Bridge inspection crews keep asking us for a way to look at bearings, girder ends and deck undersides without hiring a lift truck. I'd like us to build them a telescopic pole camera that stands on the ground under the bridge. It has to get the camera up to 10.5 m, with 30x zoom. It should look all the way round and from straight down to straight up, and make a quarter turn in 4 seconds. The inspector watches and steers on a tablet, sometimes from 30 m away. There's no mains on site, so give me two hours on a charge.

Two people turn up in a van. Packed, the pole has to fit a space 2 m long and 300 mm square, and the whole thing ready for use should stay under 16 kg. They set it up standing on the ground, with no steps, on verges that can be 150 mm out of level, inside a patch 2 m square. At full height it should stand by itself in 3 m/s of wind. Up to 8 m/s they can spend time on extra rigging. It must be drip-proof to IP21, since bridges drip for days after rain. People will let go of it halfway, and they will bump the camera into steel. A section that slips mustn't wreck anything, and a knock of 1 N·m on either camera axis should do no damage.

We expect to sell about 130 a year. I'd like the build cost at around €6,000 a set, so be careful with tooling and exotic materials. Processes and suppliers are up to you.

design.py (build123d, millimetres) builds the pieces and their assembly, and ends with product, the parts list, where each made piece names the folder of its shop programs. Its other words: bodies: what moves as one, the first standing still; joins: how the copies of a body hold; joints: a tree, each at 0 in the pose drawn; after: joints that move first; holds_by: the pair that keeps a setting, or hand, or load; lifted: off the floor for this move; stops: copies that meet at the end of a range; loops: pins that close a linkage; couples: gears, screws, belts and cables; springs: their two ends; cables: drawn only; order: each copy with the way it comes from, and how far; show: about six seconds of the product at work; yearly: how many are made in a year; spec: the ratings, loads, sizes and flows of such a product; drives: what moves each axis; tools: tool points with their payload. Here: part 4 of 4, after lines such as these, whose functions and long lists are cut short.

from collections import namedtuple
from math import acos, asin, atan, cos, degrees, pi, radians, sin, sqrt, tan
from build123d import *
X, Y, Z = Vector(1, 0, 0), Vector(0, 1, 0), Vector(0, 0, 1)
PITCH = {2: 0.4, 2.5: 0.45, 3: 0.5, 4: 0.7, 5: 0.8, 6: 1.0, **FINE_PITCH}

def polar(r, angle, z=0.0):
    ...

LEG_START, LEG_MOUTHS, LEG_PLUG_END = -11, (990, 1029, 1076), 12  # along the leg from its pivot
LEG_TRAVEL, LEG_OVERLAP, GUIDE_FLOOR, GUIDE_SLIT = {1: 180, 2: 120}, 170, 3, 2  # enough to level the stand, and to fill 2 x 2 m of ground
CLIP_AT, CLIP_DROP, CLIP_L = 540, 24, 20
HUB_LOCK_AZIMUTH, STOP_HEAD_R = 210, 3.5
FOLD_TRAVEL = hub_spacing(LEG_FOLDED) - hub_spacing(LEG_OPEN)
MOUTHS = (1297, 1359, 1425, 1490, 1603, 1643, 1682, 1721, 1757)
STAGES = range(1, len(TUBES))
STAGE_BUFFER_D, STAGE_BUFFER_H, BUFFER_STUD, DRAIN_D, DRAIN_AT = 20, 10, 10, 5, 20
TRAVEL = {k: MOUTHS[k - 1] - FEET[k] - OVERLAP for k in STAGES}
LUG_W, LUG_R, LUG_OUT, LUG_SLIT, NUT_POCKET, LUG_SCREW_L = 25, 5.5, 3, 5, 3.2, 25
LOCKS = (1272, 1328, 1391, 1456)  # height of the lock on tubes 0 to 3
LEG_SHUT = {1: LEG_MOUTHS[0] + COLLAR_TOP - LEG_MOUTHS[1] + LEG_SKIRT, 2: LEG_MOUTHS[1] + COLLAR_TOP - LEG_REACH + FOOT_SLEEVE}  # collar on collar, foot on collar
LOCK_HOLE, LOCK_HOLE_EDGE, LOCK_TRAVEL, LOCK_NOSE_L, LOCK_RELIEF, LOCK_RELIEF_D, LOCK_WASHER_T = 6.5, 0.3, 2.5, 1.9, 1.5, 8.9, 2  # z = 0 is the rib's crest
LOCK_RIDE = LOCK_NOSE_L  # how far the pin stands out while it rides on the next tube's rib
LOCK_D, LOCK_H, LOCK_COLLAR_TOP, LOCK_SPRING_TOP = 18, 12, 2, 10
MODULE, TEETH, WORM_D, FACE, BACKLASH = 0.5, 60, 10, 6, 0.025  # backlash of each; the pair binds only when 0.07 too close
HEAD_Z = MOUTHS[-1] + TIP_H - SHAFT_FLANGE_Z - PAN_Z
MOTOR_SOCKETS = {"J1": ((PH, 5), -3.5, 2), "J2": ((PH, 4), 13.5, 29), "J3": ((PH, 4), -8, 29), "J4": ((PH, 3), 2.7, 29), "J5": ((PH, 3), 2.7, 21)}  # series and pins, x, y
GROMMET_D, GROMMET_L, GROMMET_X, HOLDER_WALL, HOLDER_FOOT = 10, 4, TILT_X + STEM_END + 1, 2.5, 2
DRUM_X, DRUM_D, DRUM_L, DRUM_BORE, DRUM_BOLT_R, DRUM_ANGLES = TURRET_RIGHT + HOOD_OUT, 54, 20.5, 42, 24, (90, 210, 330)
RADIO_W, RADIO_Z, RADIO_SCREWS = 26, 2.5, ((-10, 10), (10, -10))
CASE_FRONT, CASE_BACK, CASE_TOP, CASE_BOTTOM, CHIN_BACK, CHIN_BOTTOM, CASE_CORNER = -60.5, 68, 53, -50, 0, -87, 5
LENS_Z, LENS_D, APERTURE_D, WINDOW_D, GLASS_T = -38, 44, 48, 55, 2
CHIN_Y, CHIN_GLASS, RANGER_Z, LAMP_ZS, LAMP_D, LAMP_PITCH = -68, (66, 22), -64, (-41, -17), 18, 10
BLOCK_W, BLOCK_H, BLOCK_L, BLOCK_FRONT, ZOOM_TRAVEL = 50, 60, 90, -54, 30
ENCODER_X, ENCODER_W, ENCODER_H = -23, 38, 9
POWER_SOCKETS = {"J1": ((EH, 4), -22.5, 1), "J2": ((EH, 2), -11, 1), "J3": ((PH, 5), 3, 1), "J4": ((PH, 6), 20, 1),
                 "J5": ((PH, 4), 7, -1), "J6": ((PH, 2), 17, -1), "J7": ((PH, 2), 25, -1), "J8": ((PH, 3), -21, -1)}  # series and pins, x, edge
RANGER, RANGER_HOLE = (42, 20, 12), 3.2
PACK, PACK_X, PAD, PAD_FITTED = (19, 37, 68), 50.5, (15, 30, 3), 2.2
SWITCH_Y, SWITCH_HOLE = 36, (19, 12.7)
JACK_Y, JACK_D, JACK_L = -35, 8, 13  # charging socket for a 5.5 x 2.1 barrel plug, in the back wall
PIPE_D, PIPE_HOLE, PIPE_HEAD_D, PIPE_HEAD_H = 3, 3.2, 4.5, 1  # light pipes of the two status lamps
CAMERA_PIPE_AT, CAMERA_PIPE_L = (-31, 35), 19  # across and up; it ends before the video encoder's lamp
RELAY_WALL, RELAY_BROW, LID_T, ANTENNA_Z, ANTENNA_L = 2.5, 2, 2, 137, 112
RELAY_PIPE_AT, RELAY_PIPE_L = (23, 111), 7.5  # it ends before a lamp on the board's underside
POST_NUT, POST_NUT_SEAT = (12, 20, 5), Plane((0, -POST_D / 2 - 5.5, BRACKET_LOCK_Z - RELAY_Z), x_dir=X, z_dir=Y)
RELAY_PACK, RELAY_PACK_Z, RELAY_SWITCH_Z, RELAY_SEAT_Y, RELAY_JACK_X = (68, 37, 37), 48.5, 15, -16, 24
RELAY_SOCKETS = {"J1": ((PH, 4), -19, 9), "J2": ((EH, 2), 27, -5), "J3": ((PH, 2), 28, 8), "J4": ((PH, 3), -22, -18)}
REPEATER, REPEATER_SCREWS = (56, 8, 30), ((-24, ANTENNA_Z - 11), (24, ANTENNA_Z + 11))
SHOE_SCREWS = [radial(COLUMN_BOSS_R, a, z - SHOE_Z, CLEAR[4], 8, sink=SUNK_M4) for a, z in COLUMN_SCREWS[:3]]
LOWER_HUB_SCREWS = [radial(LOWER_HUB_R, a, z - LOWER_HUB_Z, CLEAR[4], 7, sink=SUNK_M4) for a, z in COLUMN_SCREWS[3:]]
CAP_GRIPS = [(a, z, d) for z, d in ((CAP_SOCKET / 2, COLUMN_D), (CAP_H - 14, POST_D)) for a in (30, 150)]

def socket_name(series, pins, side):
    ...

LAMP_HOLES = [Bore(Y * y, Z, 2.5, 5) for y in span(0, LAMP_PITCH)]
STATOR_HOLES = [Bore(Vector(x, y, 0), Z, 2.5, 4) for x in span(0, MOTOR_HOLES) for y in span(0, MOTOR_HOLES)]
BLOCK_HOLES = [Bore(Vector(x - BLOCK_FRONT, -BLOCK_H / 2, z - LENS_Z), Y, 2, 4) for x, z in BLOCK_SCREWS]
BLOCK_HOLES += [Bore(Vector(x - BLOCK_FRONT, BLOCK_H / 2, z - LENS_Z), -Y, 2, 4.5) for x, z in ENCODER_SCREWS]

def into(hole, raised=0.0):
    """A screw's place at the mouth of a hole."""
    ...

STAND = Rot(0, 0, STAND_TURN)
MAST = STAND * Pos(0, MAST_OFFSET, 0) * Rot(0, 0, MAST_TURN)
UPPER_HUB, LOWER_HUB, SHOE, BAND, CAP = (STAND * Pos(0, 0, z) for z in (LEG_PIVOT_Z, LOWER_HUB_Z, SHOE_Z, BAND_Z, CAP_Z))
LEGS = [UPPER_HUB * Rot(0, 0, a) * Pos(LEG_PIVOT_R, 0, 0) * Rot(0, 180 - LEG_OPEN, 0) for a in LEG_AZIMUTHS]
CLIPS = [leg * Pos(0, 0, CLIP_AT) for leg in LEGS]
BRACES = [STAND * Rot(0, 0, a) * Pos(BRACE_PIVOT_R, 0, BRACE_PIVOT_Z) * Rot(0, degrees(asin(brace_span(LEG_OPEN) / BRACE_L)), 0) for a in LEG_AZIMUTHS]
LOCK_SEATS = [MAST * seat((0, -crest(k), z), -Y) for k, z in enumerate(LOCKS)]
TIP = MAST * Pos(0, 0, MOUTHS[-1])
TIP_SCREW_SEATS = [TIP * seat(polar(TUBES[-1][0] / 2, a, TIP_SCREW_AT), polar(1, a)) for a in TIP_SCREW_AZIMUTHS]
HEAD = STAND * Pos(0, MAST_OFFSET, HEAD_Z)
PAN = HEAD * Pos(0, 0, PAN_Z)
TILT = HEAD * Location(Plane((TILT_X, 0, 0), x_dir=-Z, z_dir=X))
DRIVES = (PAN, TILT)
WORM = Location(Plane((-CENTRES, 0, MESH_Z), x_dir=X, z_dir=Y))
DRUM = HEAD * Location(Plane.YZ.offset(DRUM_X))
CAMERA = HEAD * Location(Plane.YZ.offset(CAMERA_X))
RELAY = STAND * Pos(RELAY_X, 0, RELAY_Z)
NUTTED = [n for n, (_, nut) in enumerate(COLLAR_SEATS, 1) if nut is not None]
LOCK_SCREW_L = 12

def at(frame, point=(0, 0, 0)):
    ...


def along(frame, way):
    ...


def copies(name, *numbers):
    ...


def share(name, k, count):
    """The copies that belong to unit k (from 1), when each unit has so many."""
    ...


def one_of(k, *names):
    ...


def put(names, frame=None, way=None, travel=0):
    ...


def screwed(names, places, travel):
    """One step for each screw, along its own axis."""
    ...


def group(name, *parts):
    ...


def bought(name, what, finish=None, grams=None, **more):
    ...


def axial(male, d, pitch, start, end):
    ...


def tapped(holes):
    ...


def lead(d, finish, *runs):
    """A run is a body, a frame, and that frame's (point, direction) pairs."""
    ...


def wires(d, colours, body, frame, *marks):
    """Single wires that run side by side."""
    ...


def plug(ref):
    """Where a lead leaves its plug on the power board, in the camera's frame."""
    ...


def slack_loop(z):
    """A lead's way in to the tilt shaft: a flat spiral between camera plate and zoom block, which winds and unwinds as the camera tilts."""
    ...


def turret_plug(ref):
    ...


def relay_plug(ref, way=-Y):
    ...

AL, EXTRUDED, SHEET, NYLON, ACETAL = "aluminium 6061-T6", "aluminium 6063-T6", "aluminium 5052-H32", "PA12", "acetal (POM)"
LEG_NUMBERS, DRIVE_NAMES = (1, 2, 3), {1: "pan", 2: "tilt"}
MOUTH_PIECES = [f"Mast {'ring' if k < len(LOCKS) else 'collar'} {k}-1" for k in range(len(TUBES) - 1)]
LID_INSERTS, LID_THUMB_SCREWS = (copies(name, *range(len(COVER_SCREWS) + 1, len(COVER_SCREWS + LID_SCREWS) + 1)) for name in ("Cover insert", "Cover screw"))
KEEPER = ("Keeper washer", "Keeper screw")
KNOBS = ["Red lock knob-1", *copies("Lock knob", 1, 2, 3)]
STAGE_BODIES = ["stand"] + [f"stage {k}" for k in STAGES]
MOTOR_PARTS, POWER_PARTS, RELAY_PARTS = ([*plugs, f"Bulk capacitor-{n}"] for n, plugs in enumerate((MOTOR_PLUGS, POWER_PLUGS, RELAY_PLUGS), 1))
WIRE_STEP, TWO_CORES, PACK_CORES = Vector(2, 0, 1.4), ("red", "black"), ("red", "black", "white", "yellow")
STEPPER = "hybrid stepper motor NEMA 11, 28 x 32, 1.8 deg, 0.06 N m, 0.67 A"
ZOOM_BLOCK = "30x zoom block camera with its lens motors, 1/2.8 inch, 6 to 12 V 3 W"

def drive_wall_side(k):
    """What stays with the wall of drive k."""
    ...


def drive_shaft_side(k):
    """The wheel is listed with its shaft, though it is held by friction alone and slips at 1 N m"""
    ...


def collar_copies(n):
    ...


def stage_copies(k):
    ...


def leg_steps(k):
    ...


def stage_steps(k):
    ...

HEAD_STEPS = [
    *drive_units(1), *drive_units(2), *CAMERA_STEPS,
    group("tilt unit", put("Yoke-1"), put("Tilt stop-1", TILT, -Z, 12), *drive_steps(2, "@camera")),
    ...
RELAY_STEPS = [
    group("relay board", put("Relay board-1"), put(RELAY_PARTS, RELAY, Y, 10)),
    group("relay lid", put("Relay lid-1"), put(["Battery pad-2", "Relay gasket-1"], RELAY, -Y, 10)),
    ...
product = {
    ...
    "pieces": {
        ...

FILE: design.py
        **{name: {"bought": what, "finish": "stainless steel"} for name, what in {
            "Column screw": "ISO10642 M4x12", "Hub stop": "ISO4762 M4x5", "Band bolt": "ISO4762 M5x35", "Band nut": "ISO7040 M5", "Cap set screw": "ISO4026 M5x6", "Clip screw": "ISO4762 M4x25",
            "Leg bolt": "ISO4762 M6x45", "Leg nut": "ISO7040 M6", "Brace bolt": "ISO4762 M4x35", "Brace nut": "ISO10511 M4", "Collar nut": "ISO4032 M4", "Tip screw": "ISO7380 M4x8",
            "Dowel": "ISO2338 3x8", "Yoke bolt": "ISO4762 M4x40", "Tilt stop": "ISO2338 6x16", "Cartridge screw": "ISO10642 M3x8", "Axis bearing outer": "BEARING 6803",
            "Axis bearing inner": "BEARING 6803", "Clutch nut": "ISO4035 M10x0.75", "Mount screw": "ISO4762 M3x8", "Motor screw": "ISO4762 M2.5x6", "Worm set screw": "ISO4026 M3x3",
            "Worm bearing outer": "BEARING 684", "Worm bearing inner": "BEARING 684", "Sensor screw": "ISO4762 M2x10", "Motor board screw": "ISO7380 M3x6", "Hood screw": "ISO7380 M3x6",
            "Drum screw": "ISO7380 M3x8", "Radio screw": "TAPPING 2.2x6.5", "Antenna nut": "ISO4035 M6", "Shaft screw": "ISO7380 M3x6", "Bracket nut": "CLINCH M3",
            "Bracket screw": "ISO7380 M3x8", "Block screw": "ISO4762 M2x5", "Encoder screw": "ISO4762 M2x8", "Standoff": "STANDOFF M3x5", "Power board screw": "ISO7380 M3x6",
            "Rangefinder nut": "CLINCH M2.5", "Rangefinder screw": "ISO4762 M2.5x20", "Lamp screw": "ISO4762 M2.5x6", "Shell screw": "TAPPING 2.9x13", "Relay bolt": "ISO4762 M4x12",
            "Relay screw": "TAPPING 2.2x6.5", "Keeper screw": "ISO4762 M2x4", "Keeper washer": "ISO7089 M2", "Lock washer": "ISO7089 M10", "Guide pin": "ISO2338 3x8", "Mount dowel": "ISO2338 3x8",
            "Holder screw": "ISO7380 M3x8", "Socket nut": "ISO4035 M8x1", "Skirt nut": "ISO4032 M4"}.items()},
        **bought("Skirt screw", "ISO4762 M4x25", "blackened steel", material="stainless steel 304"), **bought("Charging socket", "JACK 5.5x2.1", "black plastic"),
        **bought("Bulk capacitor", "electrolytic capacitor 100 uF 16 V, surface mount, 6.3 x 5.4", "aluminium", 0.3, material="aluminium 1050-H14"),
        **{k: v for unit, length in (("Camera", CAMERA_PIPE_L), ("Relay", RELAY_PIPE_L))
           for k, v in bought(f"{unit} light pipe", f"panel light pipe {PIPE_D} x {length}", "#b8c8a0 clear", 0.1, material="PC").items()},
        **bought("Stage buffer", "rubber buffer 20 x 10 with M6 stud", "black rubber", 8, material="rubber NR", threads=axial(True, 6, PITCH[6], 0, BUFFER_STUD)),
        **bought("Level", "circular bubble level 15 x 8, 0.5 degree ring", "#b8e060 clear", 2, material="acrylic"),
        **bought("Lead bush", "polymer sleeve bearing 6 x 8 x 4", "grey plastic", 0.1, material=ACETAL),
        **bought("Aim washer", "silicone washer M2.5, 8 x 2", "red rubber", 0.1, material="silicone"),
        **bought("Panel screw", "TAPPING 2.2x6.5", "blackened steel", material="stainless steel 304"), **bought("Cover insert", "INSERT M3x4"), **bought("Relay insert", "INSERT M4x6"),
        **bought("Post nut", "rectangular channel nut M6, 20 x 12 x 5", "stainless steel", 8, material="stainless steel 304", threads=axial(False, 6, PITCH[6], 0, POST_NUT[2])),
        **bought("Lead grommet", "split cable grommet 10 x 4 for two leads", "black rubber", 0.3, material="rubber EPDM"),
        **bought("Lock screw", "knurled thumb screw DIN 464 M6x12", "blackened steel", 27, material="stainless steel 303", threads=axial(True, 6, PITCH[6], 0, -LOCK_SCREW_L)),
        **bought("Collar screw", "knurled thumb screw DIN 464 M4x25", "blackened steel", 8.5, material="stainless steel 303", threads=axial(True, 4, PITCH[4], 0, -LUG_SCREW_L)),
        **bought("Cover screw", "knurled thumb screw DIN 653 M3x6", "blackened steel", 2.5, material="stainless steel 303", threads=axial(True, 3, PITCH[3], 0, -6)),
        **bought("Foot", "rubber ball foot for 14 mm tube", "black rubber", 14, material="rubber EPDM"),
        **bought("Buffer", "rubber buffer 32 x 25 with M6 stud", "black rubber", 30, material="rubber NR", threads=axial(True, 6, PITCH[6], 0, BUFFER_STUD)),
        **bought("Snap ring", "snap ring SB 26 for bores", "steel", 1.2, material="spring steel", flexible=True),
        **bought("Lip seal", "shaft seal G 20x26x4", "black rubber", 1.5, material="rubber NBR"),
        **bought("Disc spring", "disc spring DIN 2093 C20, 20 x 10.2 x 0.5, 200 N each as fitted", "steel", 0.9, material="stainless spring steel 301"),
        **bought("Motor stator", STEPPER, "#303034 paint", 88, material="steel", threads=tapped(STATOR_HOLES)), **bought("Motor rotor", STEPPER, "steel", 22, material="steel"),
        **bought("Home sensor", "slotted photo sensor 3.3 V, 2 mm slot, with lead", "black plastic", 2, material="PC"),
        **bought("Zoom block", ZOOM_BLOCK, "#1c1c20 plastic", 245, material="PC", threads=tapped(BLOCK_HOLES)), **bought("Zoom lens", ZOOM_BLOCK, "#20304a plastic", 15, material="glass"),
        **bought("Video encoder", "H.264 video encoder module 38 x 38, 5 V 2 W", "green plastic", 18, material="FR4"),
        **bought("Rangefinder", "laser rangefinder module 40 m, class 2, 5 V 0.5 W, with addressed open-drain serial port", "black plastic", 15, material="ABS"),
        **bought("Lamp", "LED spot lamp 18 mm, 3 V 1 W, with lens", "aluminium", 7, material="aluminium 6061-T6", threads=tapped(LAMP_HOLES)),
        **bought("Radio", "wireless LAN module USB 2.4 GHz, 5 V 1 W", "green plastic", 5, material="FR4"),
        **bought("Repeater", "wireless LAN repeater module 2.4 GHz, 5 V 2 W", "green plastic", 20, material="FR4"),
        **bought("Head antenna", "stub antenna 2.4 GHz, M6 stud, with coaxial lead", "black plastic", 4, material="ABS", threads=axial(True, 6, PITCH[6], 0, -7)),
        **bought("Relay antenna", "rod antenna 2.4 GHz, M6 stud, with coaxial lead", "white plastic", 11, material="ABS", threads=axial(True, 6, PITCH[6], 0, -7)),
        **bought("Camera battery", "lithium-ion battery pack 2S 7.4 V 3.4 Ah with protection and two thermistors", "#2a58a8 plastic", 100, material="PVC"),
        **bought("Relay battery", "lithium-ion battery pack 2S2P 7.4 V 6.8 Ah with protection and two thermistors", "#2a58a8 plastic", 198, material="PVC"),
        **bought("Switch", "sealed snap-in rocker switch 21 x 15, 24 V 6 A", "black plastic", 4, material="PA6"),
        **bought("Lens window", "coated glass window 55 x 2", "#2a2a30 clear", 12, material="glass"), **bought("Chin window", "coated glass window 66 x 22 x 2", "#2a2a30 clear", 7, material="glass"),
        **{socket_name(series, pins, side): {"bought": f"JST {series.name} {pins}-pin {'side' if side else 'top'}-entry connector with keyed plug, {series.amps} A",
                                             "finish": "white plastic", "material": "PA6", "grams": 0.2 * pins}
           for side, sockets in ((False, MOTOR_SOCKETS), (False, RELAY_SOCKETS), (True, POWER_SOCKETS)) for (series, pins), _, _ in sockets.values()},
    },
    "bodies": {
        "stand": ["Shoe-1", "Column-1"],
        "hub": ["Upper hub-1", "Lock screw-1", *copies("Leg bolt", *LEG_NUMBERS), *copies("Leg nut", *LEG_NUMBERS)],
        **{f"leg {k}": one_of(k, "Upper leg", "Leg plug", "Leg clip", "Clip screw", "Upper leg collar") + collar_copies(k) + one_of(k + 3, "Brace bolt", "Brace nut")
           + [f"Collar nut-{len(NUTTED) + k}"] for k in LEG_NUMBERS},
        **{f"brace {k}": [f"Brace-{k}"] for k in LEG_NUMBERS},
        **{f"middle leg {k}": one_of(k, "Middle leg", "Middle leg guide", "Middle leg collar") + collar_copies(k + 3) for k in LEG_NUMBERS},
        **{f"lower leg {k}": one_of(k, "Lower leg", "Lower leg guide", "Foot") for k in LEG_NUMBERS},
        **{f"stage {k}": stage_copies(k) for k in STAGES},
        **{f"pin {k}": [f"Lock pin-{k}", knob] for k, knob in enumerate(KNOBS, 1)},
        "turret": [*one_of(1, "Pan housing", "Yoke", "Tilt stop", "Motor board", "Hood", "Drum", "Radome", "Radio", "Head antenna", "Antenna nut", "Lead holder", "Lead grommet", "Holder screw"),
                   *copies("Dowel", 2, 3), *MOTOR_PARTS, *drive_wall_side(1), *drive_wall_side(2),
                   *[c for name, count in (("Yoke bolt", 2), ("Motor board screw", 3), ("Hood screw", 4), ("Drum screw", 3), ("Radio screw", 2)) for c in share(name, 1, count)]],
        "camera": [*one_of(1, "Tilt shaft", "Camera plate", "Cradle", "Chin bracket", "Zoom block", "Video encoder", "Power board", "Rangefinder", "Camera shell", "Lens window",
                           "Chin window", "Lens panel", "Chin panel", "Switch", "Camera battery", "Cover gasket", "Side cover", "Battery pad", "Shell gasket", "Lead bush", "Charging socket", "Socket nut",
                           "Camera light pipe"),
                   *drive_shaft_side(2), *POWER_PARTS,
                   *[c for name, count in (("Shaft screw", 4), ("Bracket nut", 4), ("Bracket screw", 4), ("Block screw", 4), ("Encoder screw", 2), ("Standoff", 4), ("Power board screw", 4),
                                           ("Rangefinder nut", 2), ("Rangefinder screw", 2), ("Lamp", 2), ("Lamp screw", 4), ("Shell screw", 5), ("Panel screw", 8), ("Cover insert", 4),
                                           ("Cover screw", 4), ("Aim washer", 2)) for c in share(name, 1, count)]],
        **{f"{name} rotor": one_of(k, "Motor rotor", "Worm", "Worm set screw", "Worm bearing inner") + one_of(3 * k, *KEEPER) for k, name in DRIVE_NAMES.items()},
        "zoom lens": ["Zoom lens-1"],
    },
    "joins": [
        ["Band-1", "Column-1", "clamp"], ["Band-1", "Mast tube 0-1", "clamp"], ["Level-1", "Band-1", "glue"],
        ["Mast tube 0-1", "Shoe-1", "glue"],  # a bed of sealant, which keeps the first stage's air in
        *[[f"{a}-{k}", f"{b}-{k}", how] for k in LEG_NUMBERS for a, b, how in (
            ("Leg clip", "Upper leg", "clamp"), ("Leg plug", "Upper leg", "glue"), ("Middle leg guide", "Middle leg", "glue"), ("Lower leg guide", "Lower leg", "glue"), ("Foot", "Lower leg", "press"))],
        *[[name, host, how] for name, host in [*(one_of(k, f"{leg} collar", leg) for leg in ("Upper leg", "Middle leg") for k in LEG_NUMBERS),
                                               *((name, f"Mast tube {k}-1") for k, name in enumerate(MOUTH_PIECES))] for how in ("clamp", "snap")],
        *[join for k in STAGES for join in ([f"Mast guide {k}-1", f"Mast tube {k}-1", "press"], [f"Guide pin-{k}", f"Mast guide {k}-1", "press"], [f"Mast stop {k}-1", f"Mast tube {k}-1", "glue"],
                                            [f"Guide ring {k}-1", f"Mast guide {k}-1", "snap"])],

        *[[f"Ring band {k}-1", f"Mast ring {k}-1", how] for k in range(len(LOCKS)) for how in ("clamp", "snap")],
        ["Dowel-1", "Tip fitting-1", "press"], ["Tilt stop-1", "Yoke-1", "press"], ["Lead bush-1", "Tilt shaft-1", "press"], ["Lead grommet-1", "Lead holder-1", "press"],
        *[[f"Lip seal-{k}", f"Cartridge-{k}", "press"] for k in DRIVE_NAMES],
        *[[name, host, "press"] for host, names in (("Pan housing-1", copies("Dowel", 2, 3) + ["Mount dowel-1"]), ("Yoke-1", ["Mount dowel-2"])) for name in names],
        # Clinch nuts are set by cold flow of the sheet, and knurled inserts are melted in
        *[[name, host, "press"] for host, names in (
            ("Cradle-1", copies("Bracket nut", 1, 2) + share("Standoff", 1, 4)), ("Chin bracket-1", copies("Bracket nut", 3, 4) + copies("Rangefinder nut", 1, 2)),
            ("Camera shell-1", share("Cover insert", 1, 4)), ("Relay case-1", LID_INSERTS + share("Relay insert", 1, 4))) for name in names],
        # Thread lock. The lock housings and all screws in the metal of head and column take it too, and it seals those in the camera plate
        ["Clutch nut-1", "Pan spindle-1", "glue"], ["Clutch nut-2", "Tilt shaft-1", "glue"], *[[knob, f"Lock pin-{k}", "glue"] for k, knob in enumerate(KNOBS, 1)],
        ["Cover gasket-1", "Camera shell-1", "glue"], ["Shell gasket-1", "Camera plate-1", "glue"], ["Relay gasket-1", "Relay lid-1", "glue"], ["Post nut-1", "Relay bracket-1", "glue"],
        ["Switch-1", "Camera shell-1", "snap"], ["Switch-2", "Relay case-1", "snap"], ["Camera light pipe-1", "Camera shell-1", "glue"], ["Relay light pipe-1", "Relay case-1", "glue"],
        ["Lens window-1", "Camera shell-1", "glue"], ["Chin window-1", "Camera shell-1", "glue"], ["Battery pad-1", "Side cover-1", "glue"], ["Battery pad-2", "Relay lid-1", "glue"],
        *[[name, host, "solder"] for host, names in (("Power board-1", POWER_PARTS), ("Motor board-1", MOTOR_PARTS), ("Relay board-1", RELAY_PARTS)) for name in names],
    ],
    "joints": [
        {"name": "fold", "type": "slide", "on": "stand", "moves": "hub", "at": at(UPPER_HUB), "axis": [0, 0, 1], "range": [0, FOLD_TRAVEL], "holds_by": ["Lock screw-1", "Column-1"], "lifted": True},
        *[joint for k, leg, brace in zip(LEG_NUMBERS, LEGS, BRACES) for joint in (
            {"name": f"leg {k}", "type": "hinge", "on": "hub", "moves": f"leg {k}", "at": at(leg), "axis": along(leg, Y)},
            {"name": f"brace {k}", "type": "hinge", "on": "stand", "moves": f"brace {k}", "at": at(brace), "axis": along(brace, Y)},
            {"name": f"middle leg {k}", "type": "slide", "on": f"leg {k}", "moves": f"middle leg {k}", "at": at(leg, Z * LEG_MOUTHS[0]), "axis": along(leg, Z), "range": [LEG_SHUT[1], LEG_TRAVEL[1]],
             "holds_by": one_of(k, "Upper leg collar", "Middle leg"), "lifted": True},
            {"name": f"lower leg {k}", "type": "slide", "on": f"middle leg {k}", "moves": f"lower leg {k}", "at": at(leg, Z * LEG_MOUTHS[1]), "axis": along(leg, Z), "range": [LEG_SHUT[2], LEG_TRAVEL[2]],
             "holds_by": one_of(k, "Middle leg collar", "Lower leg"), "lifted": True})],
        # Short of full height, the pin of a lower stage rides on the rib, and the ring's band holds alone.
        *[{"name": f"lift {k}", "type": "slide", "on": STAGE_BODIES[k - 1], "moves": STAGE_BODIES[k], "at": at(MAST, Z * MOUTHS[k - 1]), "axis": [0, 0, 1], "range": [0, TRAVEL[k]],
           **({"after": {f"lock {k}": LOCK_TRAVEL}, "holds_by": [f"Lock pin-{k}", f"Mast tube {k}-1"]} if k <= len(LOCKS) else {"holds_by": [MOUTH_PIECES[k - 1], f"Mast tube {k}-1"]})}
          for k in STAGES],
        *[{"name": f"lock {k}", "type": "slide", "on": STAGE_BODIES[k - 1], "moves": f"pin {k}", "at": at(lock), "axis": along(lock, Z), "range": [0, LOCK_TRAVEL]} for k, lock in enumerate(LOCK_SEATS, 1)],
        # Both ranges are the controller's. Pan has no stop; the tilt's pin meets the end of its groove 2 degrees further on.
        {"name": "pan", "type": "hinge", "on": STAGE_BODIES[-1], "moves": "turret", "at": at(PAN), "axis": [0, 0, 1], "range": [-180, 180]},
        {"name": "tilt", "type": "hinge", "on": "turret", "moves": "camera", "at": at(TILT), "axis": along(TILT, -Z), "range": [-90, 90]},
        *[{"name": f"{name} rotor", "type": "hinge", "on": "turret", "moves": f"{name} rotor", "at": at(DRIVES[k - 1] * WORM), "axis": along(DRIVES[k - 1], Y)} for k, name in DRIVE_NAMES.items()],
        {"name": "zoom", "type": "slide", "on": "camera", "moves": "zoom lens", "at": at(CAMERA, (BLOCK_FRONT, 0, LENS_Z)), "axis": along(CAMERA, X), "range": [0, ZOOM_TRAVEL]},
    ],
    "loops": [{"between": [f"leg {k}", f"brace {k}"], "at": at(clip, X * CLIP_DROP), "axis": along(clip, Y)} for k, clip in zip(LEG_NUMBERS, CLIPS)],
    "couples": [{"follows": f"{name} rotor", "drive": name, "ratio": -TEETH, "between": one_of(k, "Worm", "Worm wheel")} for k, name in DRIVE_NAMES.items()],
    "stops": [
        {"joint": "fold", "at": 0, "between": ["Upper hub-1", "Hub stop-1"]}, {"joint": "fold", "at": FOLD_TRAVEL, "between": ["Upper hub-1", "Hub stop-2"]},
        *[{"joint": f"{joint} {k}", "at": end, "between": one_of(k, *pair)} for k in LEG_NUMBERS for joint, end, pair in (
            ("middle leg", LEG_SHUT[1], ("Middle leg collar", "Upper leg collar")), ("middle leg", LEG_TRAVEL[1], ("Middle leg guide", "Upper leg collar")),
            ("lower leg", LEG_SHUT[2], ("Foot", "Middle leg collar")), ("lower leg", LEG_TRAVEL[2], ("Lower leg guide", "Middle leg collar")))],
        *[{"joint": f"lift {k}", "at": end, "between": pair} for k in STAGES
          for end, pair in ((0, [f"Stage buffer-{k}", f"Mast guide {k - 1}-1" if k > 1 else "Shoe-1"]), (TRAVEL[k], [f"Mast stop {k}-1", MOUTH_PIECES[k - 1]]))],
        *[{"joint": f"lock {k}", "at": end, "between": [name, f"Lock housing-{k}"]} for k, knob in enumerate(KNOBS, 1) for end, name in ((0, knob), (LOCK_TRAVEL, f"Lock pin-{k}"))],
        {"joint": "zoom", "at": ZOOM_TRAVEL, "between": ["Zoom lens-1", "Zoom block-1"]},
    ],
    "springs": [{"copy": f"Lock spring-{k}", "from": [STAGE_BODIES[k - 1], at(lock, Z * LOCK_SPRING_TOP)], "to": [f"pin {k}", at(lock, Z * LOCK_COLLAR_TOP)]} for k, lock in enumerate(LOCK_SEATS, 1)],
    # At 0.5 A the stepper gives 0.033 N m at 300 rpm and 0.045 at rest: 0.6 and 0.8 N m through 60:1 at 30%. The greased clutch slips at 1 N m.
    # The angle is a count of steps from the home flag, whose edge checks the count at each crossing.
    # There is no brake as a part: the worm locks itself at its lead of 2.9 degrees
    "drives": [*[{"joint": name, "by": one_of(k, "Motor stator", "Motor rotor"), "rated": 0.5, "peak": 0.8, "speed": 30, "brake": True} for k, name in DRIVE_NAMES.items()],
               # The block's own lens drive, with an estimated force
               {"joint": "zoom", "by": ["Zoom block-1", "Zoom lens-1"], "rated": 1, "peak": 2, "speed": 8}],
    # The head is the pole's whole load, and carries nothing more.
    "tools": [{"on": "Zoom block-1", "at": at(CAMERA, (BLOCK_FRONT, 0, LENS_Z)), "payload_kg": 0}],
    # Head rails. Battery: 7.4 V, 1.2 A mean and 2 A at most, from the camera battery through J1, the 3 A fuse and the switch on J2, which cuts all drives.
    #   Charge: 12 to 24 V from a mains adapter, through the socket, J8 and a 1.5 A fuse to a BQ24650, which gives the pack 1 A up to 8.4 V and then stops.
    #   It charges only between 0 and 45 degrees C, read by the pack's second thermistor, and only while the switch is off.
    #   The motor board reports the battery's voltage and the drivers' faults to the tablet.
    #   At about 60 degrees C the pack's first thermistor turns the 5 V off; the motors halt when commands cease.
    #   5 V, 0.8 A: step-down on the power board, for video encoder, radio and rangefinder. 3.3 V, 30 mA: regulator on the motor board.
    # Pan and tilt motors: one DRV8848 each, 0.5 A a phase, by motor board J2 and J3. Home sensors: controller inputs, by J4 and J5.
    #   The motor board is fed and commanded from power board J3, through the tilt shaft. The worms need no brake output.
    # Video encoder: power board J4; it feeds and commands the zoom block by a flat cable, and the radio by a USB lead through the tilt shaft.
    # Rangefinder: J5. Lamps: in series on J6 and J7, 0.2 A (0.35 A on a full pack), switched by a MOSFET.
    #   The two leads are threaded through the tilt shaft before their contacts go into the plugs; the USB lead has a loop, so that the hood lifts off.
    #   They lie loose in the shaft, and take the tilt as bending, in a flat spiral behind the camera plate.
    # Relay rails. Battery: 7.4 V, 0.4 A, through J1, the 2 A fuse and the switch on J2. 5 V, 0.4 A: step-down, to the status lamp, and to the repeater by J3. Charge: as the head, by J4.
    # Plugs. Head: battery EH 4, switch EH 2, lamps PH 2, charge PH 3, rangefinder PH 4, motor board PH 5 at both ends, video encoder PH 6.
    #   Turret: motors PH 4, home sensors PH 3. Relay: battery PH 4, switch EH 2, repeater PH 2, charge PH 3. The PH 5 and the charge leads leave way 2 empty.
    "cables": [
        *wires(1.4, PACK_CORES, "camera", CAMERA, plug("J1"), ((36, 36, -70), X), ((PACK_X, PACK[1] / 2, -67), -Y)),
        *wires(1.4, TWO_CORES, "camera", CAMERA, plug("J2"), ((15, 39, -62), (0.4, 0.3, 1)), ((30, 39, -44), (1, -0.1, 0.6)), ((CASE_BACK - 17, SWITCH_Y, LENS_Z), X)),
        *wires(1.4, TWO_CORES, "camera", CAMERA, plug("J8"), ((27, -39, -68), (1, -0.2, 0.7)), ((42, -38, -47), (0.6, 0.2, 1)), ((CASE_BACK - JACK_L, JACK_Y, LENS_Z), X)),
        lead(2.8, "black rubber", ("camera", CAMERA, plug("J3"), ((-4, 41, -57), Z), ((-27, 41, -22), Z), ((-27, 30.3, -11.3), -Y), *slack_loop(-11.3), ((1.5, 0, -2), Z)),
             ("turret", HEAD, ((GROMMET_X, 1.5, 0), X), ((GROMMET_X + GROMMET_L, 1.5, 0), X), turret_plug("J1"))),
        lead(2.6, "grey rubber", ("camera", CAMERA, ((-16, 36.8, -26), Z), ((-18, 36.8, -17), (-0.3, 0, 1)), ((-23, 27, -8.3), (-0.3, -1, 0)), *slack_loop(-8.3), ((-1.5, 0, -0.5), Z)),
             ("turret", HEAD, ((GROMMET_X, -1.5, 0), X), ((GROMMET_X + GROMMET_L, -1.5, 0), X), ((-1, -1.5, 11), Z), ((-1, 11, 23.5), Y), ((-1, 31, 23.5), Y), ((8.5, 41, 23.5), X), ((18, 31, 23.5), -Y), ((18, 22, 23.5), -Y),
              ((18, 11, 12.5), (0, -0.5, -1)), ((27, 0.5, 0.5), (1, -0.15, -0.15)), ((DRUM_X + RADIO_Z, 0, 0), X))),
        lead(3, "grey rubber", ("camera", CAMERA, plug("J4"), ((ENCODER_X, 36.8, LENS_Z - ENCODER_W / 2), Z))),
        lead(0.6, "white plastic", ("camera", CAMERA, ((28, BLOCK_H / 2, -42), Y), ((21, 36.5, -42), -X), ((ENCODER_X + ENCODER_W / 2, 36.5, -42), -X))),
        lead(2.4, "black rubber", ("camera", CAMERA, plug("J5"), ((-15, CHIN_Y + RANGER[1] / 2, RANGER_Z - 2), -Y))),
        *wires(1.1, TWO_CORES, "camera", CAMERA, plug("J6"), ((-23, -44, -60), (-0.4, -0.1, 1)), ((-41, -47, -26), (-0.6, -0.2, 1)), ((-47, CHIN_Y + LAMP_D / 2, LAMP_ZS[1]), -Y)),
        *wires(1.1, TWO_CORES, "camera", CAMERA, plug("J7"), ((-36, -45, -57), (-0.6, -0.2, 1)), ((-47, CHIN_Y + LAMP_D / 2, LAMP_ZS[0]), -Y)),
        lead(2.6, "blue rubber", ("turret", HEAD, ((-6, 49, -39.5), X), ((11, 49, -22), Z), ((12, 49, -10), Z), ((13, 38.7, 0.5), -Y), turret_plug("J2"))),
        lead(2.6, "blue rubber", ("turret", HEAD, ((-29.5, 49, 6), -Z), ((-20, 48, -3.5), X), ((-9.5, 38.5, -0.5), (0.2, -1, 0.1)), turret_plug("J3"))),
        lead(1.8, "yellow rubber", ("turret", HEAD, ((2, 19.5, -31), Z), ((2, 26, -24.5), Y), ((2.7, 35, -24.5), Y), ((2.7, 41.5, -18), Z), ((2.7, 41.5, -9.4), Z), ((2.7, 35, -3), -Y), turret_plug("J4"))),
        lead(1.8, "yellow rubber", ("turret", HEAD, ((-21, 19.5, -2), X), turret_plug("J5"))),
        lead(1.1, "black rubber", ("turret", DRUM, ((9, 0, 7.5), -X), ((0, 0, DRUM_L - 7), Z))),
        *wires(1.4, PACK_CORES, "stand", RELAY, ((10, 12, RELAY_PACK_Z + RELAY_PACK[2] / 2), Z), ((14, 12, 93), Z), relay_plug("J1")),
        *wires(1.4, TWO_CORES, "stand", RELAY, ((0, -6, RELAY_SWITCH_Z), Y), ((-11, 5, 16), -X), ((-29, 8, 20), (-1, 0, 0.3)), ((-40, 8, 34), Z), ((-40, 9, 68), Z), ((-30, 8, 81.5), (1, 0, 1)), relay_plug("J2")),
        *wires(1.4, TWO_CORES, "stand", RELAY, ((RELAY_JACK_X, 0, JACK_L), Z), ((33, 3, 21.5), (1, 0.3, 0.4)), ((41, 8, 34), Z), ((41, 9, 66), Z), ((31, 8, 77.5), -X), relay_plug("J4")),
        *wires(1.4, TWO_CORES, "stand", RELAY, relay_plug("J3", Y), ((-22, 3, 116), (0.5, 0, 1)), ((-16, RELAY_SEAT_Y + REPEATER[1], 127), -Y)),
        *[lead(1.2, "black rubber", ("stand", RELAY, ((s * 21, -11, ANTENNA_Z), X * s), ((s * 44, 0, ANTENNA_Z), X * s))) for s in (-1, 1)],
    ],
    "order": [
        put("Shoe-1"), put("Buffer-1", STAND, -Z, 15), put("Column-1", STAND, Z, 30), *screwed(share("Column screw", 1, 3), [SHOE * into(h) for h in SHOE_SCREWS], 15),
        put("Lower hub-1", STAND, Z, 1200), *screwed(share("Column screw", 2, 3), [LOWER_HUB * into(h) for h in LOWER_HUB_SCREWS], 15),
        put("Hub stop-1", STAND, Y, 10), put("Upper hub-1", STAND, Z, 600), put("Hub stop-2", STAND, Y, 10), put("Lock screw-1", STAND, polar(1, HUB_LOCK_AZIMUTH), 16),
        *[step for k in LEG_NUMBERS for step in leg_steps(k)],
        put("Mast tube 0-1", STAND, Z, 30), put("Band-1", STAND, Z, 100), put(copies("Band bolt", 1, 2), STAND, X, 45),
        put(copies("Band nut", 1, 2), STAND, -X, 15), put("Level-1", STAND, Z, 12), put("Column cap-1", STAND, Z, 35), put("Post-1", STAND, Z, 35),
        *[put(f"Cap set screw-{n}", STAND, polar(1, a), 15) for n, (a, _, _) in enumerate(CAP_GRIPS, 1)],
        *[step for k in STAGES for step in stage_steps(k)],
        group("tip", put("Tip fitting-1"), put("Dowel-1", TIP, Z, 10)), put("@tip", TIP, Z, 45), *screwed(copies("Tip screw", 1, 2), TIP_SCREW_SEATS, 12),
        *RELAY_STEPS, *HEAD_STEPS,
    ],
    "show": [
        {"move": {"pan": -50, "tilt": 30}, "seconds": 1.2},
        {"move": {"lift 8": 600, "lift 7": 200, "lift 6": 200, "lift 5": 200, **{f"lock {k}": LOCK_TRAVEL for k in (1, 2, 3, 4)}}, "seconds": 1.2},
        {"move": {"lift 4": TRAVEL[4], "lift 3": 200, "lift 2": 200, "lift 1": 200}, "seconds": 1.4},
        {"move": {"lock 4": 0, **{f"lock {k}": LOCK_RIDE for k in (1, 2, 3)}, "pan": -15, "tilt": 60}, "seconds": 1},
        {"move": {"pan": 45, "tilt": 90, "zoom": 16}, "seconds": 2},
    ],
    # Drip-proof. Before the mast goes up, the legs are set by the level to within 0.5 degrees. At full height it is rated for 3 m/s of wind unguyed, or 4.5 with 10 kg strapped to the shoe's eye.
    # With the mast's bending and play it then tips at 4.7 m/s on short legs, at 5.5 with the legs out, and at 7.4 with that ballast too.
    # In more wind, to 8 m/s, three 3 mm lines go from the guy eyes to anchors 3 m out: a gust of 12 m/s asks 90 N of a line, 44 MPa of the mast and 34 of the stand's 52 N m.
    "spec": {"grams": 13000, "size": [None, None, HEAD_Z + CASE_TOP], "volts": 7.4, "watts": 9, "run_hours": 2, "ip": 21,
             "loads": [{"joint": name, "newton_metres": 1} for name in DRIVE_NAMES.values()]},
}
